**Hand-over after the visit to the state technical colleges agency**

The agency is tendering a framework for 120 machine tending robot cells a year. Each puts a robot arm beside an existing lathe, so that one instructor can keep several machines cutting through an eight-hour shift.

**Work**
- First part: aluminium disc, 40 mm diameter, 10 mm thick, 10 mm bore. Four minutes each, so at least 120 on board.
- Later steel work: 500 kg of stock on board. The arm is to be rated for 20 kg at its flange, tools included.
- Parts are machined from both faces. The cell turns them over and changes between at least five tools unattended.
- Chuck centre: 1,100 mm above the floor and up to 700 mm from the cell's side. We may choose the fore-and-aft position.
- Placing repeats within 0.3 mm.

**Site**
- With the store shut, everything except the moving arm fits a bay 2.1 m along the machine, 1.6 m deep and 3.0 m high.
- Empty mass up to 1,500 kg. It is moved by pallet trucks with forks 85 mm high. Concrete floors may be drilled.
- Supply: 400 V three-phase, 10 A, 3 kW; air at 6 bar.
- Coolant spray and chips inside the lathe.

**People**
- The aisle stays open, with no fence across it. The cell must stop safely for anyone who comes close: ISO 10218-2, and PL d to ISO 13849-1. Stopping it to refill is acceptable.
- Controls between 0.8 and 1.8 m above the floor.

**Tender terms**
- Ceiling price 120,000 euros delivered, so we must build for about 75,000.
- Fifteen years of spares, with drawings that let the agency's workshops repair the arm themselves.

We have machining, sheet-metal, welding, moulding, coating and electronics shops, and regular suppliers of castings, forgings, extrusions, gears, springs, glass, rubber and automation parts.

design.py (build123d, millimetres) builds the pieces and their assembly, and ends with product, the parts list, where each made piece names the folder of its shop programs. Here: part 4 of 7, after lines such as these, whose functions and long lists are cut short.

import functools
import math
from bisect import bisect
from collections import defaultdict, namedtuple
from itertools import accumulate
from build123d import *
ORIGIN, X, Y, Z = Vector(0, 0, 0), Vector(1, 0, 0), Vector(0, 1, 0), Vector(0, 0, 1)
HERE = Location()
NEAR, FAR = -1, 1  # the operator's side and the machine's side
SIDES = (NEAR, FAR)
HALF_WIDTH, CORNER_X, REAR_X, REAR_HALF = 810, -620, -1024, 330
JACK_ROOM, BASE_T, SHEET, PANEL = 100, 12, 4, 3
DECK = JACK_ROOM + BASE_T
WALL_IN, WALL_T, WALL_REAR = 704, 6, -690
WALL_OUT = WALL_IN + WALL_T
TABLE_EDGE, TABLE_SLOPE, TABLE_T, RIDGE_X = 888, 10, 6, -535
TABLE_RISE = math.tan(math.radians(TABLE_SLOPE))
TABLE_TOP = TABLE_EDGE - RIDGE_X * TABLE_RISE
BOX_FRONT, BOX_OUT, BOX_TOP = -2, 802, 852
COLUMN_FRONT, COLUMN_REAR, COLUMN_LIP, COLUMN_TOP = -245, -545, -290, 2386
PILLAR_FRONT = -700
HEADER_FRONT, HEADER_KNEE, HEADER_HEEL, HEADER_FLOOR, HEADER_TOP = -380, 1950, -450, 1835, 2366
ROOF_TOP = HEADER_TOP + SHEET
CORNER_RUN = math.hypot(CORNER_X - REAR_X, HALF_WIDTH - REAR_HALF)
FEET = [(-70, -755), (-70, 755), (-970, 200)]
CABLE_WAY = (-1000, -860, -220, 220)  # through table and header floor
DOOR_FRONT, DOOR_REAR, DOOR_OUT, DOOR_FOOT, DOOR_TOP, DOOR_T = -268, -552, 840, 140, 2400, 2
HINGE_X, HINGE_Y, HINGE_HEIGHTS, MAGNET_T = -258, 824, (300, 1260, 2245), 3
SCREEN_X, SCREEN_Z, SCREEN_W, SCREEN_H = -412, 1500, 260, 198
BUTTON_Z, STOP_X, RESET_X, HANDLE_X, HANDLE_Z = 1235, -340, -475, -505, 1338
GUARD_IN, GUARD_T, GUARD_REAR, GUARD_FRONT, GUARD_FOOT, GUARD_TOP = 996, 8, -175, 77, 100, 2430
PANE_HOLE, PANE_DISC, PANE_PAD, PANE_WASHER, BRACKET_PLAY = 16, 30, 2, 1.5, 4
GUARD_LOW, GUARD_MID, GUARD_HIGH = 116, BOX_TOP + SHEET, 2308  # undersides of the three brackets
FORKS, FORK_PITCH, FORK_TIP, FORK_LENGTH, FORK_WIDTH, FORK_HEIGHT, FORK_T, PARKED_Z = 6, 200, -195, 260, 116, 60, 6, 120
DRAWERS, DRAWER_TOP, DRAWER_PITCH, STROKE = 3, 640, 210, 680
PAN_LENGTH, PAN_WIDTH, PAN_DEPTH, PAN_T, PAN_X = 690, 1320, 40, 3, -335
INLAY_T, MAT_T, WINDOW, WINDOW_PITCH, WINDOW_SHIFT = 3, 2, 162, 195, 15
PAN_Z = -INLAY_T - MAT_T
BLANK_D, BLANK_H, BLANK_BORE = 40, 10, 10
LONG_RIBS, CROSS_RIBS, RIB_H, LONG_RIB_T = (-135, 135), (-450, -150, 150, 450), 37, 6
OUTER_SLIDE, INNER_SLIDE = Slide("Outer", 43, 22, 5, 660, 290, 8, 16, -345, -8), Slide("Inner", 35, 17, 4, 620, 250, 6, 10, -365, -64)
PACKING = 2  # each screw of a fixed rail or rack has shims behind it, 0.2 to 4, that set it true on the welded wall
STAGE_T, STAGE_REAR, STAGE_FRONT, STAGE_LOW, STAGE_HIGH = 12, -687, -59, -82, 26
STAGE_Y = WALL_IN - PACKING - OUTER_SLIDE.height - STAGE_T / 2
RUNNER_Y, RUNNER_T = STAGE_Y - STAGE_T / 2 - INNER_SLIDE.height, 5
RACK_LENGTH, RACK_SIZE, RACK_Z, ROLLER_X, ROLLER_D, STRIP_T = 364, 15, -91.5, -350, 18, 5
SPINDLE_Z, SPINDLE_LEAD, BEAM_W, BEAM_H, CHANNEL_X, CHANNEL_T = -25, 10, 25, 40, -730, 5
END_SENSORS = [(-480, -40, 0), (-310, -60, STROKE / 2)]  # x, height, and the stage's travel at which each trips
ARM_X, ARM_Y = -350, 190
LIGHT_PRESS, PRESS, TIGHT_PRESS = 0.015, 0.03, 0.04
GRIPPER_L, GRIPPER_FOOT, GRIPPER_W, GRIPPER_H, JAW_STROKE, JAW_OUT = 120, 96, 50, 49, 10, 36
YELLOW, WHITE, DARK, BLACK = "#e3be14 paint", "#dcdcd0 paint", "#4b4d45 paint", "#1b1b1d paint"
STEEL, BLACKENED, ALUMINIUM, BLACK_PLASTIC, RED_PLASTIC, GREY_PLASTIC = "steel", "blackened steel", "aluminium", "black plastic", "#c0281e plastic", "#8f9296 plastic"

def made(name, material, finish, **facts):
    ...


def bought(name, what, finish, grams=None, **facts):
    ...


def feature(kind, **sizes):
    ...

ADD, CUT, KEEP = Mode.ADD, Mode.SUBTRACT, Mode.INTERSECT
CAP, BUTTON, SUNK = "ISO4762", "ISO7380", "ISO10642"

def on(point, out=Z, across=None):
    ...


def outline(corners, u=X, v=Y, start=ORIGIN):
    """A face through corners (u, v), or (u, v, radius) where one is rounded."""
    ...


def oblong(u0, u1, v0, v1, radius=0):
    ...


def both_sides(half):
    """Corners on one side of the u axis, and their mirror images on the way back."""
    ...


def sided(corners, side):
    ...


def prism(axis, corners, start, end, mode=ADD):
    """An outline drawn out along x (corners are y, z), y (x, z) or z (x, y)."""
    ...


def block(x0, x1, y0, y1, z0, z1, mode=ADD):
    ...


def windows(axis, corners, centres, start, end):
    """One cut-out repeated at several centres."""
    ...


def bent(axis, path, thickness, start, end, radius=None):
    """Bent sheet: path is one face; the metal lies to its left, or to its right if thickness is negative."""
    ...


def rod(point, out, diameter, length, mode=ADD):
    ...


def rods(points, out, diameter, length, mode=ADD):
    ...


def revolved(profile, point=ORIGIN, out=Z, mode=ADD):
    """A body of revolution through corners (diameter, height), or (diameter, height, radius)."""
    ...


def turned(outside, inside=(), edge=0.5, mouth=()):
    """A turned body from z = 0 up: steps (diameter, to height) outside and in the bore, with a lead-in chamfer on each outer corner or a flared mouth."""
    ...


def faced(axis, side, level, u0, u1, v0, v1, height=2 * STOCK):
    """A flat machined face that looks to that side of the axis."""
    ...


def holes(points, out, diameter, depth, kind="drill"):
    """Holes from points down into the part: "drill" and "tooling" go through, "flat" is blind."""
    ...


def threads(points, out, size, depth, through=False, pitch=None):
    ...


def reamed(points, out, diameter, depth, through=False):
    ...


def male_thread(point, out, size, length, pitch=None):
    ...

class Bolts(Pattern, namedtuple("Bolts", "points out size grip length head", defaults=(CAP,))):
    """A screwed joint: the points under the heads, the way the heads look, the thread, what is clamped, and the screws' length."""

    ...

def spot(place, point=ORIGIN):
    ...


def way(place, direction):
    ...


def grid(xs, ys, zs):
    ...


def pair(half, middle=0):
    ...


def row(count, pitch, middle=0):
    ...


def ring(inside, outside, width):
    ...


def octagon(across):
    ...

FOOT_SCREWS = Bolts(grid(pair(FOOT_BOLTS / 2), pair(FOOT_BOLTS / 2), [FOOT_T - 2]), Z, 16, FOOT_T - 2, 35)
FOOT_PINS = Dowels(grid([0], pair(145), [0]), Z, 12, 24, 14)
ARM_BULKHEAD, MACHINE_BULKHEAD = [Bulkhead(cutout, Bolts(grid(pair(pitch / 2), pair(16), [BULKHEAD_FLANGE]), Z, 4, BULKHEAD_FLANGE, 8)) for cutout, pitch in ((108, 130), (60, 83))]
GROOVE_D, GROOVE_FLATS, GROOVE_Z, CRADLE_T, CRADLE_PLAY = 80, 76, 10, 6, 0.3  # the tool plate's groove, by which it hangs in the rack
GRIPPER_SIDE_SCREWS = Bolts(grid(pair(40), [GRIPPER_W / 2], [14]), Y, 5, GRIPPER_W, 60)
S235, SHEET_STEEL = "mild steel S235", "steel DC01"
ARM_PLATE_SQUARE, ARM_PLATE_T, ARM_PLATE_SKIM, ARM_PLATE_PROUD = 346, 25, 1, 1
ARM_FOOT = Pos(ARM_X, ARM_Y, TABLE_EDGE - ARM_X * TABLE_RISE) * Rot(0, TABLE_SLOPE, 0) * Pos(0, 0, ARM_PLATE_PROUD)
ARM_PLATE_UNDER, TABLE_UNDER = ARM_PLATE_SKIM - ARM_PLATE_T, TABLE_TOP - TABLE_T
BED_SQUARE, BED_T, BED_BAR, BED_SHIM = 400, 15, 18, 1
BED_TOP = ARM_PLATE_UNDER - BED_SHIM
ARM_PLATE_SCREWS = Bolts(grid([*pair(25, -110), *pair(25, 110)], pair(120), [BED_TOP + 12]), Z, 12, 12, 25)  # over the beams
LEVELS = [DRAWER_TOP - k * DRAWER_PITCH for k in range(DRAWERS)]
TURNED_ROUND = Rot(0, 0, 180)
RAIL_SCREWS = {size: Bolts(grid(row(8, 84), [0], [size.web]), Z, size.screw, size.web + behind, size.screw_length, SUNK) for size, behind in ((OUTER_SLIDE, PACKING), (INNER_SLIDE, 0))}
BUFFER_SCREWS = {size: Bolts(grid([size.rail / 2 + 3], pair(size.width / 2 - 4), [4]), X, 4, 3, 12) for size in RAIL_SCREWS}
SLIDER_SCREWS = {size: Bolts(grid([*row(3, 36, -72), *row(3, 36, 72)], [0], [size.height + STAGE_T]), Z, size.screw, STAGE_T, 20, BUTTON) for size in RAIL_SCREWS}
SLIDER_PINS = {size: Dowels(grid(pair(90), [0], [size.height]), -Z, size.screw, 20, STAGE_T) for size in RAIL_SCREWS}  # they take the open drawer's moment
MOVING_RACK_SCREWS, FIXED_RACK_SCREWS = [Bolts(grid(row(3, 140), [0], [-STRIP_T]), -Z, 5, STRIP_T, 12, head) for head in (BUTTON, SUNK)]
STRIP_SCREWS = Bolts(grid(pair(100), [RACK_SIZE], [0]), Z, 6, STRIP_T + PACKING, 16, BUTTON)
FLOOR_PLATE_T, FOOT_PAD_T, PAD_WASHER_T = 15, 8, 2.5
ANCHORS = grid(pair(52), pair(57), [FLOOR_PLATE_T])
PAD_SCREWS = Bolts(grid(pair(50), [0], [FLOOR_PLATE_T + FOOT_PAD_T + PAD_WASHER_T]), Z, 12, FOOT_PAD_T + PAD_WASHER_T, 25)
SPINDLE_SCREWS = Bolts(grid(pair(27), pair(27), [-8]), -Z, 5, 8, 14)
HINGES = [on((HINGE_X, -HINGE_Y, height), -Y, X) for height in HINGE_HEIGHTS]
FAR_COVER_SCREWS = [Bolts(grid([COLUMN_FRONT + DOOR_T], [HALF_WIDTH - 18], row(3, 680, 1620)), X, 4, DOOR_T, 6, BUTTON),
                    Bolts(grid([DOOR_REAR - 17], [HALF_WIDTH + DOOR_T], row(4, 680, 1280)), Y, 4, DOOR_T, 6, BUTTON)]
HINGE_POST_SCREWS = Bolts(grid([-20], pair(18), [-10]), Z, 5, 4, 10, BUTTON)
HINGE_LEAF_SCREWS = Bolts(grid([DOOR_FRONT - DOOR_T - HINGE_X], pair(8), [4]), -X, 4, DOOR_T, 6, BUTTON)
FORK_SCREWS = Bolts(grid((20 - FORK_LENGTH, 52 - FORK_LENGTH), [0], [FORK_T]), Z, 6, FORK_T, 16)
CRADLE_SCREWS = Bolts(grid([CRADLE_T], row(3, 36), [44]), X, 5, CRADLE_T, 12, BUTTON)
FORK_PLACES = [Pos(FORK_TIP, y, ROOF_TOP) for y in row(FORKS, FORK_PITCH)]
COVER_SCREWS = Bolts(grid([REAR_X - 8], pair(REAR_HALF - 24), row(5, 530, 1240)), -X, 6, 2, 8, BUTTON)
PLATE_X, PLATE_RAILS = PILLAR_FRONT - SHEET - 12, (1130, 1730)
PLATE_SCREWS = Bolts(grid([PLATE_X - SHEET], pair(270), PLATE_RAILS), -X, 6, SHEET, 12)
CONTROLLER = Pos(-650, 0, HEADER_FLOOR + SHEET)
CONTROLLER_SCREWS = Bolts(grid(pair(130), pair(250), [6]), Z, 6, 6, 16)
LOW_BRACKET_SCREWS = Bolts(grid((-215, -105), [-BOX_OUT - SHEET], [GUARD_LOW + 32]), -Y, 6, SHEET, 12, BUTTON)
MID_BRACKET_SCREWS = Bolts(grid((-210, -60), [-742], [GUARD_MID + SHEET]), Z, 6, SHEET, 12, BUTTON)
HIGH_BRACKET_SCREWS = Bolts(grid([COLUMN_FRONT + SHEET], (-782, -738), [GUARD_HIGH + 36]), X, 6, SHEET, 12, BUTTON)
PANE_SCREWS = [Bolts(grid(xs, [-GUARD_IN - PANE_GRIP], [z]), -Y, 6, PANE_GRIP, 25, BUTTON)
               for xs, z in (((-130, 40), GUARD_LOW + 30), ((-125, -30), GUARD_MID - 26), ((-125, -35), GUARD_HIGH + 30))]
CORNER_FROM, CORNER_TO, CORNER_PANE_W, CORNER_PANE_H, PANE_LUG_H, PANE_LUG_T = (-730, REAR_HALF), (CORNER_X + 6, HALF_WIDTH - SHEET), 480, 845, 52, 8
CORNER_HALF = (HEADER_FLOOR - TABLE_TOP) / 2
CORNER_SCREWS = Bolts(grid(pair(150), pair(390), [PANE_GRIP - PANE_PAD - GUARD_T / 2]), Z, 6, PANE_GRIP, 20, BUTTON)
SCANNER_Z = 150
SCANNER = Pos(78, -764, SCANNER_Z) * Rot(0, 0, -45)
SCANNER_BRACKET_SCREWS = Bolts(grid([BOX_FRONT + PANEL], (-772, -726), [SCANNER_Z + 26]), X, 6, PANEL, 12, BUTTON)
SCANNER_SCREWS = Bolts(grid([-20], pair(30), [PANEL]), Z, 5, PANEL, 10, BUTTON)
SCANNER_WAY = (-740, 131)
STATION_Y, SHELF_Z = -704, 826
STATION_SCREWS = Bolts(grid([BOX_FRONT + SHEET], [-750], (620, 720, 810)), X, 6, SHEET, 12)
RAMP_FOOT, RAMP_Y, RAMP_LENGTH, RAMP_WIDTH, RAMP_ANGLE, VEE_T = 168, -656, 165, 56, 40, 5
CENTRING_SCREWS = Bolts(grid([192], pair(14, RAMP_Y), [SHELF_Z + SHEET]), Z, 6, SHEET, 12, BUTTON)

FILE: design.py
RAMP = Pos(RAMP_FOOT, RAMP_Y, SHELF_Z) * Rot(0, RAMP_ANGLE, 0) * TURNED_ROUND * Pos(0, 0, SHEET)  # x runs up its face
VEE_SCREWS = Bolts(grid([44], pair(18), [VEE_T]), Z, 5, VEE_T, 12, BUTTON)
FLIP_GRIPPER = on((236, -634, SHELF_Z + GRIPPER_W / 2), X, Y)
BLANKING_SCREWS = Bolts(grid([COLUMN_FRONT], [-748], (1400, 1885)), X, 6, 0, 10, BUTTON)  # in the nuts for further guards
FAR_COLUMN_SCREWS = BLANKING_SCREWS._replace(points=grid([COLUMN_FRONT], [748], (1750, 2250)))
FAR_BOX_SCREWS = BLANKING_SCREWS._replace(points=[Vector(BOX_FRONT, -p.Y, p.Z) for p in STATION_SCREWS.points])  # in the nuts for a second station
BOX_NUTS = {NEAR: (LOW_BRACKET_SCREWS, SCANNER_BRACKET_SCREWS, STATION_SCREWS), FAR: (FAR_BOX_SCREWS,)}
COLUMN_NUTS = {NEAR: (HIGH_BRACKET_SCREWS, BLANKING_SCREWS, *map(HINGE_POST_SCREWS.at, HINGES)), FAR: (FAR_COLUMN_SCREWS,)}
FRAME_STUD, COLUMN_STUD = on((-790, REAR_HALF - SHEET, 1130), -Y, Z), on((-300, -WALL_OUT - SHEET, 1100), -Y, -Z)  # earth points
DOOR_STUD = on((DOOR_FRONT - DOOR_T, -HINGE_Y - 3, 900), -X, Z)
LOW_WAY, HIGH_WAY = (-490, 780), (-490, 2110)  # cable ways into the columns


def corner_y(x):
    """Half the frame's width where its rear corners are cut off."""
    return HALF_WIDTH + (x - CORNER_X) * (REAR_HALF - HALF_WIDTH) / (REAR_X - CORNER_X)


def between_columns(front):
    """The plan of a deck that passes between the columns and fills the rear corners."""
    return both_sides([(front, WALL_OUT), (COLUMN_REAR - 1, WALL_OUT), (COLUMN_REAR - 1, HALF_WIDTH - 5, 8), (CORNER_X - 4, HALF_WIDTH - 5), (REAR_X, REAR_HALF)])


def corner_window(side):
    """The middle of a rear corner's pane, which looks outward."""
    start, end = [Vector(x, side * y, TABLE_TOP + CORNER_HALF) for x, y in (CORNER_FROM, CORNER_TO)]
    return on((start + end) / 2, Z.cross(end - start) * side, end - start)


def on_wall(side, x, z):
    """A place on a side wall's inner face."""
    return on((x, side * WALL_IN, z), Y * -side, X)


def fixed_rail(side, level):
    return on_wall(side, OUTER_SLIDE.x, level + OUTER_SLIDE.z) * Pos(0, 0, PACKING)


def fixed_rack(side, level):
    """Its y points up."""
    return on((ROLLER_X + STROKE / 4, side * (WALL_IN - PACKING - STRIP_T), level + RACK_Z), Y * -side, X * side)


def wall_screws(side, level):
    return RAIL_SCREWS[OUTER_SLIDE].at(fixed_rail(side, level)), STRIP_SCREWS.at(fixed_rack(side, level))


def column_ways(side):
    return [on((x, side * (WALL_OUT + SHEET), z), Y * side) for x, z in ((LOW_WAY, HIGH_WAY) if side == NEAR else (LOW_WAY,))]


def spindle_place(level):
    return on((CHANNEL_X - CHANNEL_T, 0, level + SPINDLE_Z), X, Y)


@made("Base plate", S235, WHITE)
def make_base_plate():
    with BuildPart() as part:
        prism("z", both_sides([(0, HALF_WIDTH, 8), (CORNER_X, HALF_WIDTH), (REAR_X, REAR_HALF)]), 0, BASE_T)
        prism("z", oblong(-660, -110, -610, 610, 40), 0, BASE_T, CUT)
        holes([(x, y, BASE_T) for x, y in FEET], Z, 24, BASE_T)
    return part.part


def box_tube(width, height, wall, length):
    with BuildPart() as part:
        prism("y", oblong(*pair(width / 2), *pair(height / 2), 2 * wall), *pair(length / 2))
        prism("y", oblong(*pair(width / 2 - wall), *pair(height / 2 - wall), wall), *pair(length / 2), CUT)
        feature("tube", wall=wall)
    return part.part


@made("Sill", S235, WHITE)
def make_sill():
    return box_tube(100, 40, 3, 1180)


@made("Table beam", S235, WHITE)
def make_table_beam():
    return box_tube(100, 60, 8, 2 * WALL_IN)


@made("Foot boss", S235, WHITE)
def make_foot_boss():
    with BuildPart() as part:
        turned([(58, 25)], edge=1)
        threads([(0, 0, 25)], Z, 20, 25, through=True)
    return part.part


@bought("Levelling foot", "bolt-down levelling foot M20x130, base 130x80 with two holes", "zinc steel", 1050)
def make_levelling_foot():
    """Its spindle turns in the base and is captive in it, so that it also holds the cell down"""
    with BuildPart() as part:
        prism("z", oblong(-65, 65, -40, 40, 30), 0, FOOT_PAD_T)
        holes([(p.X, p.Y, 0) for p in PAD_SCREWS.points], -Z, 16, FOOT_PAD_T)
        revolved([(0, FOOT_PAD_T), (68, FOOT_PAD_T), (36, 18), (20, 18), (20, 149), (18, 150), (0, 150)])
        with BuildSketch(Plane.XY.offset(18)):
            RegularPolygon(12, 6, major_radius=False)
        extrude(amount=12)
        male_thread((0, 0, 150), Z, 20, 118)
    return part.part


@made("Floor plate", S235, "zinc steel")
def make_floor_plate():
    """The three plates are set out by template and anchored to the bare floor. The cell is then stood on them, levelled, and screwed down against the arm's braking moments
    with a ring spanner from the side. The four M12 anchors of each plate belong to the site and are not drawn"""
    with BuildPart() as part:
        prism("z", oblong(-75, 75, -80, 80, 12), 0, FLOOR_PLATE_T)
        holes(ANCHORS, Z, 15, FLOOR_PLATE_T)
        PAD_SCREWS.tap(through=FLOOR_PLATE_T)
    return part.part


@bought("Foot screw", "ISO4017 M12x25", "zinc steel")
def make_foot_screw():
    with BuildPart() as part:
        with BuildSketch():
            RegularPolygon(9, 6, major_radius=False)
        extrude(amount=7.5)
        revolved([(17, 7.5), (22, 7.5), (22, 6)], mode=CUT)
        rod(ORIGIN, -Z, PAD_SCREWS.size, PAD_SCREWS.length)
    return part.part


@bought("Foot washer", "ISO7089 M12", "zinc steel")
def make_foot_washer():
    return ring(13, 24, PAD_WASHER_T)


@bought("Lock nut", "ISO4032 M20", "zinc steel")
def make_lock_nut():
    with BuildPart() as part:
        with BuildSketch():
            RegularPolygon(15, 6, major_radius=False)
            Circle(10, mode=CUT)
        extrude(amount=18)
    return part.part


def side_wall(side):
    front, drop = BOX_FRONT - SHEET, TABLE_T / math.cos(math.radians(TABLE_SLOPE))
    ridge = (TABLE_EDGE - drop - TABLE_UNDER) / TABLE_RISE
    with BuildPart() as part:
        prism("y", [(front, DECK), (front, TABLE_EDGE - drop - front * TABLE_RISE, 12), (ridge, TABLE_UNDER, 60), (WALL_REAR, TABLE_UNDER), (WALL_REAR, DECK)], side * WALL_IN, side * WALL_OUT)
        holes([(LOW_WAY[0], side * WALL_OUT, LOW_WAY[1])], Y * side, 52, WALL_T)
        for level in LEVELS:
            for bolts in wall_screws(side, level):
                bolts.tap(through=WALL_T)
            if side == FAR:
                threads([(x, WALL_IN, level + z) for x, z, _ in END_SENSORS], -Y, 12, WALL_T, through=True, pitch=1)
    return part.part


@made("Near side wall", S235, WHITE)
def make_near_side_wall():
    return side_wall(NEAR)


@made("Far side wall", S235, WHITE)
def make_far_side_wall():
    return side_wall(FAR)


def side_box(side):
    with BuildPart() as part:
        bent("z", sided([(BOX_FRONT, WALL_IN), (BOX_FRONT, BOX_OUT), (COLUMN_FRONT, BOX_OUT)], side), side * SHEET, DECK, BOX_TOP)
        for bolts in BOX_NUTS[side]:
            bolts.pierce()
        if side == NEAR:
            holes([(BOX_FRONT, *SCANNER_WAY)], X, 30, SHEET)
    return part.part


@made("Near side box", S235, WHITE)
def make_near_side_box():
    return side_box(NEAR)


@made("Far side box", S235, WHITE)
def make_far_side_box():
    return side_box(FAR)


BOX_CAPS = {side: on((0, side * WALL_OUT, BOX_TOP + SHEET / 2), Z * side, X) for side in SIDES}


@made("Box cap", S235, WHITE)
def make_box_cap():
    width = BOX_OUT - WALL_OUT
    with BuildPart() as part:
        prism("z", [(BOX_FRONT, 0), (BOX_FRONT, width, 8), (COLUMN_FRONT, width), (COLUMN_FRONT, 0)], *pair(SHEET / 2))
        MID_BRACKET_SCREWS.seen_from(BOX_CAPS[NEAR]).pierce()
    return part.part


def column(side):
    path = [(COLUMN_LIP, HALF_WIDTH), (COLUMN_FRONT, HALF_WIDTH), (COLUMN_FRONT, WALL_OUT), (COLUMN_REAR, WALL_OUT), (COLUMN_REAR, HALF_WIDTH - SHEET), (CORNER_X, HALF_WIDTH - SHEET)]
    with BuildPart() as part:
        bent("z", sided(path, side), -side * SHEET, DECK, COLUMN_TOP)
        holes([place.position for place in column_ways(side)], Y * side, 50, SHEET)
        tips = [p for level in LEVELS for bolts in wall_screws(side, level) for p in bolts.points if COLUMN_REAR < p.X < COLUMN_FRONT]
        holes([(p.X, side * WALL_OUT, p.Z) for p in tips], Y * -side, 12, SHEET)  # room for the screws' tips
        for bolts in COLUMN_NUTS[side]:
            bolts.pierce()
        if side == NEAR:
            holes([COLUMN_STUD.position], -Y, 5, SHEET)
            holes([(COLUMN_FRONT, *SCANNER_WAY)], X, 30, SHEET)
        else:
            for bolts in FAR_COVER_SCREWS:
                bolts.tap(through=SHEET)
            holes([(x, WALL_OUT, level + z) for x, z, _ in END_SENSORS for level in LEVELS], -Y, 30, SHEET)
    return part.part


@made("Near column", S235, WHITE)
def make_near_column():
    return column(NEAR)


@made("Far column", S235, WHITE)
def make_far_column():
    return column(FAR)


@made("Column cap", S235, WHITE)
def make_column_cap():
    with BuildPart() as part:
        prism("z", oblong(*pair((COLUMN_FRONT - COLUMN_REAR) / 2), *pair((HALF_WIDTH - WALL_OUT) / 2), 8), 0, SHEET)
    return part.part


def corner_panel(height):
    with BuildPart() as part:
        block(*pair(CORNER_RUN / 2 - 7), *pair(PANEL / 2), 0, height)
    return part.part


@made("Lower corner panel", S235, WHITE)
def make_lower_corner_panel():
    return corner_panel(TABLE_UNDER - DECK)


@made("Upper corner panel", S235, WHITE)
def make_upper_corner_panel():
    return corner_panel(HEADER_TOP - HEADER_FLOOR - SHEET)


@made("Drive channel", S235, WHITE)
def make_drive_channel():
    with BuildPart() as part:
        bent("z", [(CHANNEL_X - 110, -130), (CHANNEL_X, -130), (CHANNEL_X, 130), (CHANNEL_X - 110, 130)], CHANNEL_T, DECK, TABLE_UNDER)
        for level in LEVELS:
            holes([spindle_place(level).position], -X, 50.5, CHANNEL_T)
            SPINDLE_SCREWS.at(spindle_place(level)).tap(through=CHANNEL_T)
    return part.part


@made("Table", S235, WHITE)
def make_table():
    with BuildPart() as part:
        bent("y", [(0, BOX_TOP), (0, TABLE_EDGE), (RIDGE_X, TABLE_TOP), (REAR_X, TABLE_TOP)], TABLE_T, *pair(HALF_WIDTH), radius=8)
        prism("z", between_columns(10), 0, HEADER_FLOOR, KEEP)
        prism("z", oblong(*CABLE_WAY, 20), TABLE_UNDER, TABLE_TOP, CUT)
        window = pair(ARM_PLATE_SQUARE / 2 + 1)
        extrude(ARM_FOOT * outline(oblong(*window, *window, 23)), 2 * TABLE_T, dir=way(ARM_FOOT, -Z), mode=CUT)
    return part.part


@made("Bed bar", S235, WHITE)
def make_bed_bar():
    """Three of them tie the arm's bed to the table round its window, behind which runs the table's fold"""
    inner = ARM_PLATE_SQUARE / 2 + 2
    with BuildPart() as part:
        block(inner, inner + BED_BAR, *pair(inner - 1), BED_TOP, BED_TOP + BED_BAR)
    return part.part


@made("Arm bed", S235, WHITE)
def make_arm_bed():
    """It is welded onto the two beams and is not machined afterwards"""
    with BuildPart() as part:
        prism("z", oblong(*pair(BED_SQUARE / 2), *pair(BED_SQUARE / 2), 8), BED_TOP - BED_T, BED_TOP)
        ARM_PLATE_SCREWS.tap(through=BED_T)
    return part.part


@bought("Bed shim", "shim washer pack 13x37, 0.2 to 2 thick in steps of 0.02", "stainless steel", 7)
def make_bed_shim():
    return ring(13, 37, BED_SHIM)


@functools.cache
def arm_plate_blank():
    with BuildPart() as part:
        prism("z", oblong(*pair(ARM_PLATE_SQUARE / 2), *pair(ARM_PLATE_SQUARE / 2), 22), ARM_PLATE_UNDER, ARM_PLATE_SKIM)
    return part.part


@made("Arm plate", S235, WHITE)
def make_arm_plate():
    """It stands through the table, screwed to the welded bed over shims that are chosen so that it stays flat.
    The arm is bolted and pinned to its milled rim, which stays bare"""
    half, island = ARM_PLATE_SQUARE / 2 + 2, 105
    with BuildPart() as part:
        add(arm_plate_blank())
        for side in SIDES:
            lane = sorted((side * island, side * half))
            faced("z", 1, 0, -half, half, *lane, ARM_PLATE_SKIM)
            faced("z", 1, 0, *lane, -half, half, ARM_PLATE_SKIM)
        holes(grid(pair(70), pair(70), [ARM_PLATE_SKIM]), Z, 6.6, ARM_PLATE_T, "tooling")
        ARM_PLATE_SCREWS.clear(sunk=-ARM_PLATE_SCREWS.points[0].Z, depth=ARM_PLATE_SCREWS.grip - BED_SHIM)
        FOOT_SCREWS.tap(through=-ARM_PLATE_UNDER)
        FOOT_PINS.seat()
    return part.part


def on_pillar(side, x, z):
    """A place outside on a side of the rear column."""
    return on((x, side * REAR_HALF, z), Y * side, X)


INLET, ISOLATOR, FAN, MACHINE_SOCKET, AIR_UNIT = on_pillar(FAR, -930, 1120), on_pillar(FAR, -930, 1400), on_pillar(NEAR, -900, 1700), on_pillar(FAR, -930, 1700), on_pillar(NEAR, -900, 1150)
DUMP_VALVE, MODE_SWITCH, PENDANT_SOCKET = on_pillar(NEAR, -900, 1320), on_pillar(NEAR, -850, 1470), on_pillar(NEAR, -920, 1470)
PENDANT_SCREWS = Bolts(grid(pair(14), pair(14), [4]), Z, 4, 4, 8)
PANEL_SCREWS = Bolts(grid(pair(30), pair(30), [6]), Z, 4, 6, 10)
FAN_SCREWS = Bolts(grid(pair(52.5), pair(52.5), [6]), Z, 4, 6, 10)
ARM_LEAD_WAY = (ARM_Y, 1064)


@made("Rear column", S235, WHITE)
def make_rear_column():
    with BuildPart() as part:
        bent("z", [(REAR_X, -REAR_HALF), (PILLAR_FRONT, -REAR_HALF), (PILLAR_FRONT, REAR_HALF), (REAR_X, REAR_HALF)], SHEET, TABLE_TOP, HEADER_FLOOR)
        holes([(PILLAR_FRONT, *ARM_LEAD_WAY)], X, 90, SHEET)
        holes([FRAME_STUD.position], -Y, 5, SHEET)
        holes([MODE_SWITCH.position], -Y, 22.5, SHEET)  # IEC 60947-5-1
        for place, opening, bolts in ((INLET, 52, PANEL_SCREWS), (ISOLATOR, 62, PANEL_SCREWS), (AIR_UNIT, 20, PANEL_SCREWS), (DUMP_VALVE, 48, PANEL_SCREWS),
                                      (PENDANT_SOCKET, 23, PENDANT_SCREWS), (FAN, 116, FAN_SCREWS)):
            holes([place.position], way(place, Z), opening, SHEET)
            bolts.at(place).tap(through=SHEET)
        prism("y", oblong(*pair(MACHINE_BULKHEAD.cutout / 2, MACHINE_SOCKET.position.X), *pair(17.5, MACHINE_SOCKET.position.Z), 3), REAR_HALF - SHEET, REAR_HALF, CUT)
        MACHINE_BULKHEAD.screws.at(MACHINE_SOCKET).tap(through=SHEET)
    return part.part


@made("Plate rail", S235, WHITE)
def make_plate_rail():
    with BuildPart() as part:
        block(0, 12, -290, 290, -15, 15)
        threads([(0, p.Y, 0) for p in PLATE_SCREWS.points[::2]], -X, PLATE_SCREWS.size, 12, through=True)
    return part.part


@made("Pane lug", S235, WHITE)
def make_pane_lug():
    face, fixing = -GUARD_T / 2 - PANE_PAD, CORNER_SCREWS.points[-1]
    with BuildPart() as part:
        block(-20, 20, CORNER_HALF - PANE_LUG_H, CORNER_HALF, face - PANE_LUG_T, face)
        threads([(0, fixing.Y, face)], Z, CORNER_SCREWS.size, PANE_LUG_T, through=True)
    return part.part


@made("Header", S235, WHITE)
def make_header():
    with BuildPart() as part:
        bent("y", [(REAR_X, HEADER_FLOOR), (HEADER_HEEL, HEADER_FLOOR), (HEADER_FRONT, HEADER_KNEE), (HEADER_FRONT, HEADER_TOP)], SHEET, *pair(HALF_WIDTH))
        prism("z", between_columns(0), TABLE_TOP, COLUMN_TOP, KEEP)
        prism("z", oblong(*CABLE_WAY, 20), HEADER_FLOOR, HEADER_FLOOR + SHEET, CUT)
        CONTROLLER_SCREWS.at(CONTROLLER).pierce()
    return part.part


@made("Roof", S235, WHITE)
def make_roof():
    with BuildPart() as part:
        prism("z", between_columns(HEADER_FRONT), 0, SHEET)
        for place in FORK_PLACES:
            FORK_SCREWS.at(Pos(0, 0, -HEADER_TOP) * place).pierce()
    return part.part


@made("Rear post", S235, WHITE)
def make_rear_post():
    with BuildPart() as part:
        block(-6, 0, -25, 25, JACK_ROOM, ROOF_TOP)
        threads([(-6, 0, p.Z) for p in COVER_SCREWS.points if p.Y > 0], -X, COVER_SCREWS.size, 6, through=True)
    return part.part


# Covers, guard and fittings


@made("Rear cover", SHEET_STEEL, WHITE)
def make_rear_cover():
    face = REAR_X - 6
    with BuildPart() as part:
        prism("x", oblong(-REAR_HALF, REAR_HALF, DECK, HEADER_TOP, 8), face - 2, face)
        windows("x", oblong(-60, 60, -4, 4, 3), [(y, z) for y in row(3, 150) for middle in (500, 2150) for z in row(6, 24, middle)], face - 2, face)  # vents
        COVER_SCREWS.clear()
    return part.part


def on_door(x, z):
    return on((x, -DOOR_OUT, z), -Y, X)


@made("Screen door", SHEET_STEEL, YELLOW)
def make_screen_door():
    span, lip = (-DOOR_OUT, DOOR_T - DOOR_OUT), HALF_WIDTH + MAGNET_T + DOOR_T  # the magnets pull on the lip
    with BuildPart() as part:
        bent("z", sided([(DOOR_FRONT, HINGE_Y - 5), (DOOR_FRONT, DOOR_OUT), (DOOR_REAR, DOOR_OUT), (DOOR_REAR, lip), (DOOR_REAR - 22, lip)], NEAR), -DOOR_T, DOOR_FOOT, DOOR_TOP, radius=3)
        prism("y", oblong(*pair(19, HANDLE_X), *pair(49, HANDLE_Z), 3), *span, CUT)
        for place in HINGES:
            HINGE_LEAF_SCREWS.at(place).clear()
        prism("y", oblong(*pair(SCREEN_W / 2 - 12, SCREEN_X), *pair(SCREEN_H / 2 - 12, SCREEN_Z), 3), *span, CUT)
        holes([(x, -DOOR_OUT, BUTTON_Z) for x in (STOP_X, RESET_X)], -Y, 22.5, DOOR_T)  # IEC 60947-5-1
        SCREEN_SCREWS.at(on_door(SCREEN_X, SCREEN_Z)).clear()
        holes([DOOR_STUD.position], -X, 5, DOOR_T)
    return part.part


@made("Far cover", SHEET_STEEL, YELLOW)
def make_far_cover():
    """It closes the column on the machine's side."""
    front, flange = COLUMN_FRONT + DOOR_T, HALF_WIDTH + DOOR_T
    with BuildPart() as part:
        bent("z", [(front, HALF_WIDTH - 26), (front, DOOR_OUT), (DOOR_REAR, DOOR_OUT), (DOOR_REAR, flange), (DOOR_REAR - 28, flange)], DOOR_T, DOOR_FOOT, COLUMN_TOP, radius=3)
        prism("x", oblong(WALL_OUT, HALF_WIDTH, 0, BOX_TOP + 20, 4), COLUMN_FRONT, front, CUT)
        for bolts in FAR_COVER_SCREWS:
            bolts.slots(Z, 1.5)
    return part.part


HINGE = "cabinet hinge 64 mm with stop at 90 degrees, die-cast zinc"


@bought("Hinge post", HINGE, BLACK, 70)
def make_hinge_post():
    """The pin lies along y."""
    foot, horn = HALF_WIDTH - HINGE_Y, DOOR_OUT - HINGE_Y
    with BuildPart() as part:
        block(-27, horn + 3, -32, 32, foot, foot + 4)
        block(horn, horn + 3, -32, 32, foot, 18)
        for side in SIDES:
            prism("y", [(-6, foot), (6, foot), (6, 6, 5), (-6, 6, 5)], side * 16.05, side * 32)
        rod((0, -32, 0), Y, 5, 64)
        HINGE_POST_SCREWS.clear()
    return part.part


@bought("Hinge leaf", HINGE, BLACK, 30)
def make_hinge_leaf():
    with BuildPart() as part:
        prism("y", [(DOOR_FRONT - HINGE_X, -5), (6, -5, 5), (6, 9, 8), (DOOR_FRONT - HINGE_X, 9)], -16, 16)
        rod((0, -16, 0), Y, 5.1, 32, CUT)
        HINGE_LEAF_SCREWS.tap()
    return part.part


@bought("Door magnet", f"MAGNET 20x{MAGNET_T}", "nickel")
def make_door_magnet():
    with BuildPart() as part:
        rod(ORIGIN, Z, 20, MAGNET_T)
    return part.part


@bought("Door handle", "snap-in recessed pull 46x106", BLACK_PLASTIC, 25, material="ABS")
def make_door_handle():
    with BuildPart() as part:
        prism("z", oblong(-23, 23, -53, 53, 4), 0, 3)
        prism("z", oblong(-18.8, 18.8, -48.8, 48.8, 3), -18, 0)
        prism("y", [(-19.4, -DOOR_T), (19.4, -DOOR_T), (18.8, -8), (-18.8, -8)], -12, 12)
        prism("z", oblong(-17.3, 17.3, -47, 47, 3), -16, 3, CUT)
    return part.part


SCREEN_SCREWS = Bolts(grid(pair(100), pair(SCREEN_H / 2 - 6), [-DOOR_T]), -Z, 4, DOOR_T, 6, BUTTON)


@bought("Touch panel", "10.1 inch touch panel computer 24 V 15 W", GREY_PLASTIC, 1300)
def make_touch_panel():
    with BuildPart() as part:
        prism("z", oblong(*pair(SCREEN_W / 2), *pair(SCREEN_H / 2), 6), 0, 9)
        chamfer(part.faces().sort_by(Axis.Z)[-1].edges(), 2)
        prism("z", oblong(*pair(SCREEN_W / 2 - 13), *pair(SCREEN_H / 2 - 13), 3), -36, 0)
        block(-108, 108, -68, 68, 7, 9, CUT)
        SCREEN_SCREWS.tap()
    return part.part


@bought("Touch glass", "10.1 inch touch panel computer 24 V 15 W", "#31414c plastic", 120)
def make_touch_glass():
    with BuildPart() as part:
        block(-108, 108, -68, 68, 7, 8.5)
    return part.part


def button(head):
    with BuildPart() as part:
        revolved([(0, -40), (20, -40), (20, -14), (22, -14), (22, 0), *head])
        male_thread(ORIGIN, Z, 22, 14, pitch=1)
    return part.part


@bought("Stop button", "emergency stop button 22 mm, two NC contacts 24 V 3 A", RED_PLASTIC, 45)
def make_stop_button():
    return button([(22, 2), (28, 2), (28, 16), (38, 18), (38, 28, 5), (0, 31)])


@bought("Reset button", "push button 22 mm, one NO contact 24 V 3 A", BLACK_PLASTIC, 30)
def make_reset_button():
    return button([(22, 2), (30, 2), (30, 12), (24, 12), (24, 14), (0, 14)])


@bought("Button collar", "guard collar for 22 mm buttons", BLACK_PLASTIC, 10)
def make_button_collar():
    with BuildPart() as part:
        revolved([(22.3, 0), (52, 0), (49, 14), (44, 14), (42, 2), (22.3, 2)])
    return part.part


@bought("Button nut", "ring nut M22x1", BLACK_PLASTIC, 3)
def make_button_nut():
    with BuildPart() as part:
        prism("z", octagon(29), -DOOR_T - 6, -DOOR_T)
        threads([(0, 0, -DOOR_T)], Z, 22, 6, through=True, pitch=1)
    return part.part


@bought("Guard pane", "toughened safety glass 2330x252x8, drilled", "clear", 11700, material="glass")
def make_guard_pane():
    with BuildPart() as part:
        prism("y", [(GUARD_REAR, GUARD_FOOT, 12), (GUARD_FRONT, GUARD_FOOT, 12), (GUARD_FRONT, GUARD_TOP, 55), (GUARD_REAR, GUARD_TOP, 12)], -GUARD_IN - PANE_PAD, -GUARD_IN - PANE_PAD - GUARD_T)
        for bolts in PANE_SCREWS:
            holes(bolts.points, bolts.out, PANE_HOLE, bolts.grip)
    return part.part

@bought("Corner pane", f"toughened safety glass {CORNER_PANE_H}x{CORNER_PANE_W}x{GUARD_T}, drilled", "clear", 8100, material="glass")
def make_corner_pane():
    with BuildPart() as part:
        prism("z", oblong(*pair(CORNER_PANE_W / 2), *pair(CORNER_PANE_H / 2), 4), *pair(GUARD_T / 2))
        holes(CORNER_SCREWS.points, Z, PANE_HOLE, CORNER_SCREWS.grip)
    return part.part


@made("Low guard bracket", S235, WHITE)
def make_low_guard_bracket():
    z, wall, pane = GUARD_LOW, -BOX_OUT - 20, 20 - GUARD_IN
    with BuildPart() as part:
        prism("z", [(-240, wall), (-240, -890), (-160, pane), (66, pane), (-78, -862, 20), (-78, wall)], z, z + SHEET)
        bent("x", [(wall, z), (-BOX_OUT, z), (-BOX_OUT, z + 48)], SHEET, -240, -78)
        bent("x", [(-GUARD_IN, z + 46), (-GUARD_IN, z), (pane, z)], SHEET, -160, 66)
        LOW_BRACKET_SCREWS.slots(Z, BRACKET_PLAY)
        PANE_SCREWS[0].pierce()
    return part.part


@made("Middle guard bracket", S235, WHITE)
def make_middle_guard_bracket():
    z, wall, pane = GUARD_MID + SHEET, -WALL_OUT - 2, 20 - GUARD_IN
    with BuildPart() as part:
        prism("z", [(-242, wall, 4), (-242, -885), (-160, pane), (4, pane), (-150, -918, 20), (-165, -BOX_OUT, 20), (-4, -BOX_OUT, 8), (-4, wall, 4)], z - SHEET, z)
        bent("x", [(pane, z), (-GUARD_IN, z), (-GUARD_IN, z - 50)], SHEET, -160, 4)
        MID_BRACKET_SCREWS.slots(Y, BRACKET_PLAY)
        PANE_SCREWS[1].pierce()
    return part.part


@made("High guard bracket", S235, WHITE)
def make_high_guard_bracket():
    z, wall, pane = GUARD_HIGH, COLUMN_FRONT + 20, 20 - GUARD_IN
    with BuildPart() as part:
        prism("z", [(wall, -WALL_OUT), (wall, -885), (-164, pane), (0, pane), (20, -880, 10), (-70, -780, 10), (-160, -WALL_OUT, 10)], z, z + SHEET)
        bent("y", [(COLUMN_FRONT, z + 56), (COLUMN_FRONT, z), (wall, z)], SHEET, -HALF_WIDTH + 4, -WALL_OUT)
        bent("x", [(-GUARD_IN, z + 46), (-GUARD_IN, z), (pane, z)], SHEET, -164, 0)
        HIGH_BRACKET_SCREWS.slots(Z, BRACKET_PLAY)
        PANE_SCREWS[2].pierce()
    return part.part


@made("Scanner bracket", S235, WHITE)
def make_scanner_bracket():
    with BuildPart() as lip:
        bent("y", [(10, 0), (22, 0), (22, 26)], PANEL, -44, 44)
    with BuildPart() as part:
        add(SCANNER * lip.part)
        prism("z", [(14, -792), (50, -812, 10), (128, -734, 10), (92, -704, 10), (14, -704)], SCANNER_Z, SCANNER_Z + PANEL)
        bent("y", [(BOX_FRONT, SCANNER_Z + 40), (BOX_FRONT, SCANNER_Z), (14, SCANNER_Z)], PANEL, -792, -704)
        SCANNER_BRACKET_SCREWS.clear()
        SCANNER_SCREWS.at(SCANNER).clear()
    return part.part


SCANNER_UNIT = "safety laser scanner 270 degrees, two safety outputs and a warning-field output, 24 V 4 W"
SCANNER_DISPLAY = oblong(-17, 17, -58, -30, 3)


@bought("Scanner", SCANNER_UNIT, YELLOW, 650)
def make_scanner():
    with BuildPart() as part:
        prism("z", both_sides([(-50, 51, 6), (26, 51, 20), (53, 24, 20)]), -68, 0)
        prism("x", SCANNER_DISPLAY, 51, 54, CUT)
        for side in SIDES:  # side cheeks, each with two screw heads
            prism("y", oblong(-42, 14, -56, -4, 6), side * 51, side * 54)
            prism("y", oblong(-32, 4, -40, -10, 2), side * 51, side * 54, CUT)
            rods(grid(pair(20, -14), [side * 54], [-48]), Y * side, 8, 2)
        SCANNER_SCREWS.tap()
    return part.part


@bought("Scanner display", SCANNER_UNIT, "#6a1512 plastic", 5)
def make_scanner_display():
    with BuildPart() as part:
        prism("x", SCANNER_DISPLAY, 51, 52.5)
        rods(grid([52.5], row(3, 9), [-52]), X, 5, 0.8)  # lamps
        prism("x", oblong(-5, 5, -46, -33, 1), 52, 52.5, CUT)
    return part.part


@bought("Scanner optics", SCANNER_UNIT, BLACK_PLASTIC, 150)
def make_scanner_optics():
    with BuildPart() as part:
        revolved([(0, -68), (96, -68), (96, -76), (70, -80), (92, -108), (92, -116, 3), (0, -116)])
    return part.part


@made("Station bracket", S235, BLACK)
def make_station_bracket():
    """The flip and centring station's cantilever."""
    heel = SHELF_Z - 16
    with BuildPart() as part:
        bent("z", [(30, STATION_Y), (BOX_FRONT, STATION_Y), (BOX_FRONT, -784)], SHEET, 596, BOX_TOP - 6)
        prism("y", [(30, 640), (90, 728, 20), (200, 780), (300, 790), (300, heel), (30, heel)], STATION_Y - SHEET, STATION_Y)
        bent("x", [(-570, SHELF_Z), (STATION_Y - SHEET, SHELF_Z), (STATION_Y - SHEET, heel)], SHEET, 40, 300)
        STATION_SCREWS.clear()
        CENTRING_SCREWS.pierce()
        GRIPPER_SIDE_SCREWS.at(FLIP_GRIPPER).pierce()
    return part.part


@made("Centring plate", S235, BLACK)
def make_centring_plate():
    top = spot(RAMP, (RAMP_LENGTH, 0, -SHEET))
    with BuildPart() as part:
        bent("y", [(top.X, top.Z), (RAMP_FOOT, SHELF_Z), (222, SHELF_Z), (222, SHELF_Z + 30)], SHEET, *pair(RAMP_WIDTH / 2, RAMP_Y))
        CENTRING_SCREWS.clear()
        VEE_SCREWS.at(RAMP).pierce()
    return part.part


@made("Centring vee", S235, BLACKENED)
def make_centring_vee():
    """A part slides down the ramp into this right angle and lies there in a known place; its upper half stands free for the fingers"""
    apex, half, horn = 56, RAMP_WIDTH / 2, 2
    with BuildPart() as part:
        prism("z", [(apex, 0), *both_sides([(apex + half - horn, half - horn), (apex + half - horn, half), (36, half, 3)])], 0, VEE_T)
        rod(X * apex, Z, 6, VEE_T, CUT)  # room for chips and corners
        VEE_SCREWS.clear()
    return part.part


@made("Tool fork", S235, WHITE)
def make_tool_fork():
    with BuildPart() as part:
        bent("y", [(-FORK_LENGTH, 0), (0, 0), (0, FORK_HEIGHT)], FORK_T, *pair(FORK_WIDTH / 2))
        prism("z", oblong(-165, -36, -40, 40, 5), 0, FORK_T, CUT)
        FORK_SCREWS.clear()
        CRADLE_SCREWS.tap(through=FORK_T)
    return part.part


@made("Tool cradle", S235, BLACKENED)
def make_tool_cradle():
    """The tool plate's groove drops into it: the groove's walls hold the tool along its axis, its flats sideways and against turning. It comes out only upward."""
    flat, bed, top = (GROOVE_FLATS + CRADLE_PLAY) / 2, GROOVE_D / 2, PARKED_Z + 32
    tangent = PARKED_Z - math.sqrt(bed ** 2 - flat ** 2)
    mirrored = lambda half: [*half, *[(-c[0], *c[1:]) for c in reversed(half)]]
    with BuildPart() as seat_:
        rod(Z * PARKED_Z, X, GROOVE_D, CRADLE_T)
        block(0, CRADLE_T, -flat, flat, 0, tangent, KEEP)
    with BuildPart() as part:
        prism("x", mirrored([(50, 30, 4), (50, 58, 4), (36, 62, 4), (36, 80, 8), (50, 98, 20), (50, top, 4)]), 0, CRADLE_T)
        prism("x", mirrored([(flat, tangent), (flat, top - 8), (flat + 4, top)]), 0, CRADLE_T, CUT)
        add(seat_, mode=CUT)
        CRADLE_SCREWS.clear()
    return part.part


# The drawers, each drawn shut, with z = 0 at the inlay's face. Like the arm, they and their racks are guarded by the scanner, which cuts their supply.

INLAY_SCREWS = Bolts(grid(row(3, 290, PAN_X + WINDOW_SHIFT), pair(604), [0]), Z, 5, PAN_T - PAN_Z, 14, BUTTON)
INLAY_PINS, INLAY_PIN_D = grid([PAN_X + WINDOW_SHIFT + 145], pair(604), [0]), 6  # they locate each inlay by a hole and a slot
PAN_SCREWS = Bolts(grid(row(3, 290, PAN_X), pair(630), [PAN_Z]), Z, 5, PAN_T, 10, BUTTON)
SETTING = 1.6  # the holes over the runners and in the cross beam are so much wider than their screws: these are tightened with the drawer in its rails
FLAGS = Bolts([(x - trips, STAGE_T / 2, z) for x, z, trips in END_SENSORS], Y, 8, 0, 10)  # the end sensors see their heads
BEAM_SCREWS = Bolts(grid([STAGE_REAR - BEAM_W], pair(STAGE_Y), pair(10, SPINDLE_Z)), -X, 6, BEAM_W, 35)
NUT_SCREWS = Bolts(grid([STAGE_REAR], pair(19), [SPINDLE_Z]), X, 4, BEAM_W, 35)
PAN_UNDER = PAN_Z - PAN_T


def moving_rail(side):
    return on((INNER_SLIDE.x, side * RUNNER_Y, INNER_SLIDE.z), Y * side, X)


def sliders(side):
    return {OUTER_SLIDE: Pos(-STROKE / 4, 0, 0) * fixed_rail(side, 0), INNER_SLIDE: Pos(STROKE / 4, 0, 0) * moving_rail(side)}


def moving_rack(side):
    return on((ROLLER_X - STROKE / 4, side * RUNNER_Y, RACK_Z), Y * side, X)


@made("Drawer pan", S235, WHITE)
def make_drawer_pan():
    (rear, front), half, low, corner = pair(PAN_LENGTH / 2, PAN_X), PAN_WIDTH / 2, PAN_Z - PAN_DEPTH, 2 * PAN_T + 2
    with BuildPart() as part:
        bent("x", [(half, low), (half, PAN_Z), (-half, PAN_Z), (-half, low)], PAN_T, rear + corner, front - corner)
        bent("y", [(front, low), (front, PAN_Z), (rear, PAN_Z), (rear, low)], PAN_T, corner - half, half - corner)
        prism("z", oblong(rear - 10, rear + 12, -16, 16, 3), low, PAN_Z, CUT)  # the spindle passes here
        holes([*PAN_SCREWS.points, *[p + Z * PAN_Z for p in INLAY_SCREWS.points]], Z, PAN_SCREWS.size + SETTING, PAN_T)
        reamed([p + Z * PAN_Z for p in INLAY_PINS], Z, INLAY_PIN_D, PAN_T, through=True)
    return part.part


def rib(half, thickness, slots, slot_width, from_above):
    """A rib along x, halved to cross the others"""
    prism("y", oblong(-half, half, -RIB_H, 0), *pair(thickness / 2))
    windows("y", oblong(*pair(slot_width / 2 + 0.1), *pair(RIB_H / 2)), [(x, 0 if from_above else -RIB_H) for x in slots], *pair(thickness))


@made("Long rib", S235, WHITE)
def make_long_rib():
    """The ball screw passes its notch with 9 to spare above, where the laden drawer sags by less than 3, and 6 at each side."""
    with BuildPart() as part:
        rib(585, LONG_RIB_T, CROSS_RIBS, SHEET, True)
        prism("y", oblong(-14, 14, SPINDLE_Z - PAN_UNDER - 11, 10, 8), *pair(LONG_RIB_T), CUT)
    return part.part


@made("Cross rib", S235, WHITE)
def make_cross_rib():
    with BuildPart() as part:
        rib(PAN_LENGTH / 2 - 2 * PAN_T - 1, SHEET, LONG_RIBS, LONG_RIB_T, False)
    return part.part


def runner(side):
    with BuildPart() as part:
        bent("x", [(side * RUNNER_Y, RACK_Z - 9), (side * RUNNER_Y, PAN_UNDER), (side * 592, PAN_UNDER)], side * RUNNER_T, *pair(PAN_LENGTH / 2 - 7, PAN_X))
        prism("y", [(ROLLER_X + 10, -110), (ROLLER_X + 40, -84), (20, -84), (20, -110)], *pair(10, side * RUNNER_Y), CUT)
        for bolts in (INLAY_SCREWS, PAN_SCREWS):
            bolts._replace(points=[p for p in bolts.points if p.Y * side > 0]).tap(through=RUNNER_T)
        RAIL_SCREWS[INNER_SLIDE].at(moving_rail(side)).tap(through=RUNNER_T)
        MOVING_RACK_SCREWS.at(moving_rack(side)).clear()
    return part.part


@made("Near runner", S235, BLACK)
def make_near_runner():
    return runner(NEAR)


@made("Far runner", S235, BLACK)
def make_far_runner():
    return runner(FAR)


INLAY = oblong(*pair(322, PAN_X + WINDOW_SHIFT - 8), -618, 618, 6)
INLAY_WINDOWS = [(x, y) for x in row(3, WINDOW_PITCH, PAN_X + WINDOW_SHIFT) for y in row(6, WINDOW_PITCH)]


@made("Inlay", "stainless steel 304", "stainless steel")
def make_inlay():
    with BuildPart() as part:
        prism("z", INLAY, -INLAY_T, 0)
        windows("z", oblong(*pair(WINDOW / 2), *pair(WINDOW / 2), 3), INLAY_WINDOWS, -INLAY_T, 0)
        windows("z", oblong(-4, 4, -25, 25, 3), [(INLAY[1][0] - 18, y) for _, y in INLAY_WINDOWS[:6]], -INLAY_T, 0)  # a slot before each window of the front row, for a label
        holes(INLAY_SCREWS.points, Z, INLAY_SCREWS.size + SETTING, INLAY_T)
        half = INLAY_PIN_D / 2 + 0.05
        holes(INLAY_PINS[:1], Z, 2 * half, INLAY_T)
        windows("z", oblong(-half, half, *pair(half + 2), half), [(INLAY_PINS[1].X, INLAY_PINS[1].Y)], -INLAY_T, 0)
    return part.part


@made("Drawer mat", "rubber NBR", "#2c2c2e rubber")
def make_drawer_mat():
    with BuildPart() as part:
        prism("z", INLAY, PAN_Z, -INLAY_T)
        holes([p - Z * INLAY_T for p in INLAY_SCREWS.points], Z, 20.5, MAT_T)
        holes([p - Z * INLAY_T for p in INLAY_PINS], Z, INLAY_PIN_D + 2, MAT_T)
    return part.part


@bought("Inlay pin", "self-clinching flush-head locating pin 6x10", "stainless steel", 2)
def make_inlay_pin():
    collar = INLAY_PIN_D + 2 * TIGHT_PRESS  # its serrations are drawn as a plain collar
    with BuildPart() as part:
        revolved([(0, 0), (collar, 0), (collar, 2), (INLAY_PIN_D, 2.5), (INLAY_PIN_D, 8), (INLAY_PIN_D - 1.5, 10), (0, 10)])
    return part.part


@bought("Blank", f"sawn aluminium blank {BLANK_D}x{BLANK_H}, drilled {BLANK_BORE}", ALUMINIUM, 32, prop=True)
def make_blank():
    return ring(BLANK_BORE, BLANK_D, BLANK_H)


@made("Stage plate", S235, BLACK)
def make_stage_plate():
    to_own = Pos(0, -STAGE_Y, 0)
    with BuildPart() as part:
        prism("y", oblong(STAGE_REAR, STAGE_FRONT, STAGE_LOW, STAGE_HIGH, 3), *pair(STAGE_T / 2))
        for size, place in sliders(FAR).items():
            SLIDER_SCREWS[size].at(to_own * place).clear()
            SLIDER_PINS[size].at(to_own * place).seat(through=STAGE_T)
        BEAM_SCREWS._replace(points=BEAM_SCREWS.points[2:]).at(to_own).tap()
        threads([(ROLLER_X, 0, STAGE_LOW)], -Z, 6, 13)
        FLAGS.tap(through=STAGE_T)
    return part.part


@made("Cross beam", S235, BLACK)
def make_cross_beam():
    with BuildPart() as part:
        block(STAGE_REAR - BEAM_W, STAGE_REAR, *pair(STAGE_Y + STAGE_T / 2), *pair(BEAM_H / 2, SPINDLE_Z))
        holes([(STAGE_REAR, 0, SPINDLE_Z)], X, 25, BEAM_W)
        holes(BEAM_SCREWS.points, -X, BEAM_SCREWS.size + SETTING, BEAM_W)
        NUT_SCREWS.clear()
    return part.part


RACK_SET = "rack and pinion set module 1, 18 teeth, two racks 15x15x364 tapped in the back"
SPINDLE_MOTOR = "linear actuator: geared DC motor 24 V 60 W 400 rpm with spring-applied holding brake, Hall encoder and ball screw 16x10"


def ball_slide(size, newton_metres, *grams):
    """The makers of its rail, slider and end stop. The balls and their cage are drawn as two ribs of the slider"""
    what = f"heavy ball-cage slide size {size.width}: C rail {size.rail} with tapped ends, slider {size.slider} with two dowel holes, pitch moment {newton_metres} Nm"
    inner, race, ball, lip = round(0.35 * size.width), round(0.62 * size.height), round(0.07 * size.width), size.height - 1

    def section(play, floor, *top):
        return [(z, y) for y, z in both_sides([(floor, inner + play - 3), (floor + 3, inner + play), (race - ball, inner + play), (race, inner + ball + play), (race + ball, inner + play), *top])]

    @bought(f"{size.name} guide rail", what, BLACKENED, grams[0])
    def make_rail():
        with BuildPart() as part:
            prism("x", oblong(*pair(size.width / 2), 0, lip, 1.5), *pair(size.rail / 2))
            prism("x", section(0.06, size.web, (lip, inner + 0.06)), *pair(size.rail / 2), CUT)
            RAIL_SCREWS[size].clear()
            for end in (HERE, TURNED_ROUND):
                BUFFER_SCREWS[size].at(end).tap()
        return part.part

    @bought(f"{size.name} guide slider", what, BLACKENED, grams[1])
    def make_slider():
        with BuildPart() as part:
            prism("x", section(0, size.web + 1, (race + ball, inner - ball), (size.height, inner - ball)), *pair(size.slider / 2))
            SLIDER_SCREWS[size].tap(through=size.height - size.web - 1)
            SLIDER_PINS[size].receive()
            SLIDER_PINS[size].relieve()
        return part.part

    @bought(f"{size.name} rail buffer", f"screw-on steel end stop for size {size.width} rail", BLACKENED, grams[2])
    def make_buffer():
        with BuildPart() as part:
            prism("x", oblong(*pair(size.width / 2), 0.5, lip, 1.5), size.rail / 2, size.rail / 2 + 3)
            prism("x", oblong(*pair(inner - 3), size.web + 1, lip, 1), (size.slider + STROKE / 2) / 2, size.rail / 2)
            BUFFER_SCREWS[size].clear()
        return part.part

    return make_rail, make_slider, make_buffer


make_outer_rail, make_outer_slider, make_outer_buffer = ball_slide(OUTER_SLIDE, 1500, 2050, 1000, 65)
make_inner_rail, make_inner_slider, make_inner_buffer = ball_slide(INNER_SLIDE, 850, 1280, 520, 35)


@bought("Setting shim", "shim washer pack 8.4x24, 0.2 to 4 thick", "stainless steel", 6)
def make_setting_shim():
    return ring(8.4, 24, PACKING)


@made("Rack strip", S235, BLACKENED)
def make_rack_strip():
    """The fixed rack is screwed to it from behind, and it to the wall"""
    with BuildPart() as part:
        block(*pair(RACK_LENGTH / 2), -RACK_SIZE / 2, 1.5 * RACK_SIZE, -STRIP_T, 0)
        FIXED_RACK_SCREWS.clear()
        STRIP_SCREWS.clear(depth=STRIP_T)
    return part.part


@bought("Rack", RACK_SET, BLACKENED, 590)
def make_rack():
    """Rack and pinion are drawn to their pitch lines"""
    with BuildPart() as part:
        block(*pair(RACK_LENGTH / 2), *pair(RACK_SIZE / 2), 0, RACK_SIZE - 1)
        MOVING_RACK_SCREWS.tap()
    return part.part


@bought("Rack pinion", RACK_SET, STEEL, 22)
def make_rack_pinion():
    with BuildPart() as part:
        revolved([(8.05, -0.1), (12, -0.1), (12, -3), (ROLLER_D - 0.2, -3), (ROLLER_D - 0.2, -15.9), (8.05, -15.9)])
    return part.part


@bought("Pinion pin", "shoulder screw ISO 7379 8x16 M6", BLACKENED, 12)
def make_pinion_pin():
    with BuildPart() as part:
        revolved([(0, 11), (5, 11), (6, 10.5), (6, 0), (8, 0), (8, -16), (13, -16), (13, -21.5), (0, -21.5)])
        with BuildSketch(Plane.XY.offset(-21.5)):
            RegularPolygon(2, 6, major_radius=False)
        extrude(amount=3, mode=CUT)
        male_thread((0, 0, 11), Z, 6, 11)
    return part.part


SPINDLE_MOTOR_LENGTH = 210
SPINDLE_SOCKETS = grid([0], pair(13), [-SPINDLE_MOTOR_LENGTH])  # for motor and brake, and for the encoder


@bought("Spindle motor", SPINDLE_MOTOR, GREY_PLASTIC, 1850)
def make_spindle_motor():
    """The drawer board slows it by its encoder, lets the drawer creep onto the rails' steel stops at 10 mm/s, and applies the brake there.
    The stops place the drawer; the end sensors only confirm which end it is at."""
    with BuildPart() as part:
        prism("z", oblong(-34, 34, -34, 34, 6), -8, 0)
        revolved([(0, -SPINDLE_MOTOR_LENGTH), (56, -SPINDLE_MOTOR_LENGTH, 5), (56, -70), (62, -70), (62, -8), (50, -8), (50, 4), (0, 4)])
        revolved([(0, -30.05), (32.1, -30.05), (32.1, -9.95), (16.1, -9.95), (16.1, 4), (0, 4)], mode=CUT)
        SPINDLE_SCREWS.clear()
    return part.part


@bought("Spindle", SPINDLE_MOTOR, STEEL, 700)
def make_spindle():
    with BuildPart() as part:
        revolved([(0, -30), (32, -30), (32, -10), (16, -10), (16, STROKE / 2 + 59), (14, STROKE / 2 + 60), (0, STROKE / 2 + 60)])
    return part.part


@bought("Ball nut", SPINDLE_MOTOR, STEEL, 160)
def make_ball_nut():
    face = Vector(STAGE_REAR - BEAM_W, 0, SPINDLE_Z)
    with BuildPart() as part:
        revolved([(16.1, -12), (48, -12), (48, 0), (24.5, 0), (24.5, 28), (16.1, 28)], face, X)
        NUT_SCREWS.tap(through=12)
    return part.part


SENSOR_OUT, SENSOR_LENGTH = 14, 45


@bought("End sensor", "inductive proximity switch M12x1 with lock nut, range 4 mm, PNP, 24 V", "nickel", 25)
def make_end_sensor():
    with BuildPart() as part:
        rod((0, 0, SENSOR_OUT), -Z, 12, SENSOR_LENGTH)
        with BuildSketch(Plane.XY.offset(-WALL_T)):
            RegularPolygon(8.5, 6, major_radius=False)
        extrude(amount=-8)
        male_thread((0, 0, SENSOR_OUT), Z, 12, SENSOR_OUT + WALL_T, pitch=1)
    return part.part


# Electrical equipment in the rear column and the header

BOARD_T, STANDOFF_H = 1.6, 12
STOP_BOARD_SIZE, DRAWER_BOARD_SIZE = (130, 90), (160, 140)
DRAWER_NUMBERS = range(1, DRAWERS + 1)
# The safety relay's terminals: supply, the two channels, reset and signal output in one row, its three contact paths in the other
RELAY_TERMINALS = ({"A1": "+24V", "A2": "GND", "S12": "CHANNEL1", "S22": "CHANNEL2", "S34": "RESET", "Y32": "RELEASED"},
                   {"13": "+24V_DRAWERS", "14": "+24V_SAFE", "23": "GUARD1_A", "24": "GUARD1_B", "33": "GUARD2_A", "34": "GUARD2_B"})
EMERGENCY_LINES = ["ESTOP1_A", "ESTOP1_B", "ESTOP2_A", "ESTOP2_B"]
STOP_BOARD_PINS = {"J1": ["+24V_IN", "GND"], "J2": ["+24V_SAFE", "GND", "+24V"], "J3": ["+24V", "OSSD1", "GND", "OSSD2", "WARNING"],
                   "J4": [*EMERGENCY_LINES, "+24V", "RESET", "+24V", "GND"],
                   "J5": ["GUARD1_A", "GUARD1_B", "GUARD2_A", "GUARD2_B", "OSSD1", "CHANNEL1", "OSSD2", "CHANNEL2", "GND", "RELEASED", "WARNING", *EMERGENCY_LINES, "GND"],
                   "J6": ["+24V", "GND"], "J7": [net for terminals in RELAY_TERMINALS for net in terminals.values()]}
SWITCH_PINS = (1, 3, 4)  # of an M12 plug to IEC 60947-5-2: +24 V, 0 V, output
DRAWER_BOARD_PINS = {"J1": STOP_BOARD_PINS["J2"], "J2": [net for k in DRAWER_NUMBERS for net in (f"M{k}_A", f"M{k}_B", "+24V_MOTORS", f"M{k}_BRAKE")],
                     "J3": [net for k in DRAWER_NUMBERS for end in ("IS_SHUT", "IS_OPEN") for net in ("+24V", "GND", f"{end}{k}")],
                     "J4": [*[f"{net}{k}" for k in DRAWER_NUMBERS for net in ("OPEN", "SHUT", "IS_OPEN", "IS_SHUT")], "HELD", "GND"],
                     "J5": [net for k in DRAWER_NUMBERS for net in ("+5V", f"HALL{k}_A", "GND", f"HALL{k}_B")]}


def on_plate(y, z, lift=0):
    return on((PLATE_X - lift, y, z), -X, -Y)


STOP_BOARD, DRAWER_BOARD, SUPPLY = on_plate(-60, 1570, STANDOFF_H), on_plate(-60, 1335, STANDOFF_H), on_plate(170, 1500, SHEET)
CELL_VALVES, EARTH_BAR = on_plate(112, 1300, SHEET), on_plate(225, 1195, SHEET)
EARTH_SCREWS = Bolts(grid(pair(34), [0], [6.6]), Z, 5, 6.6, 14)
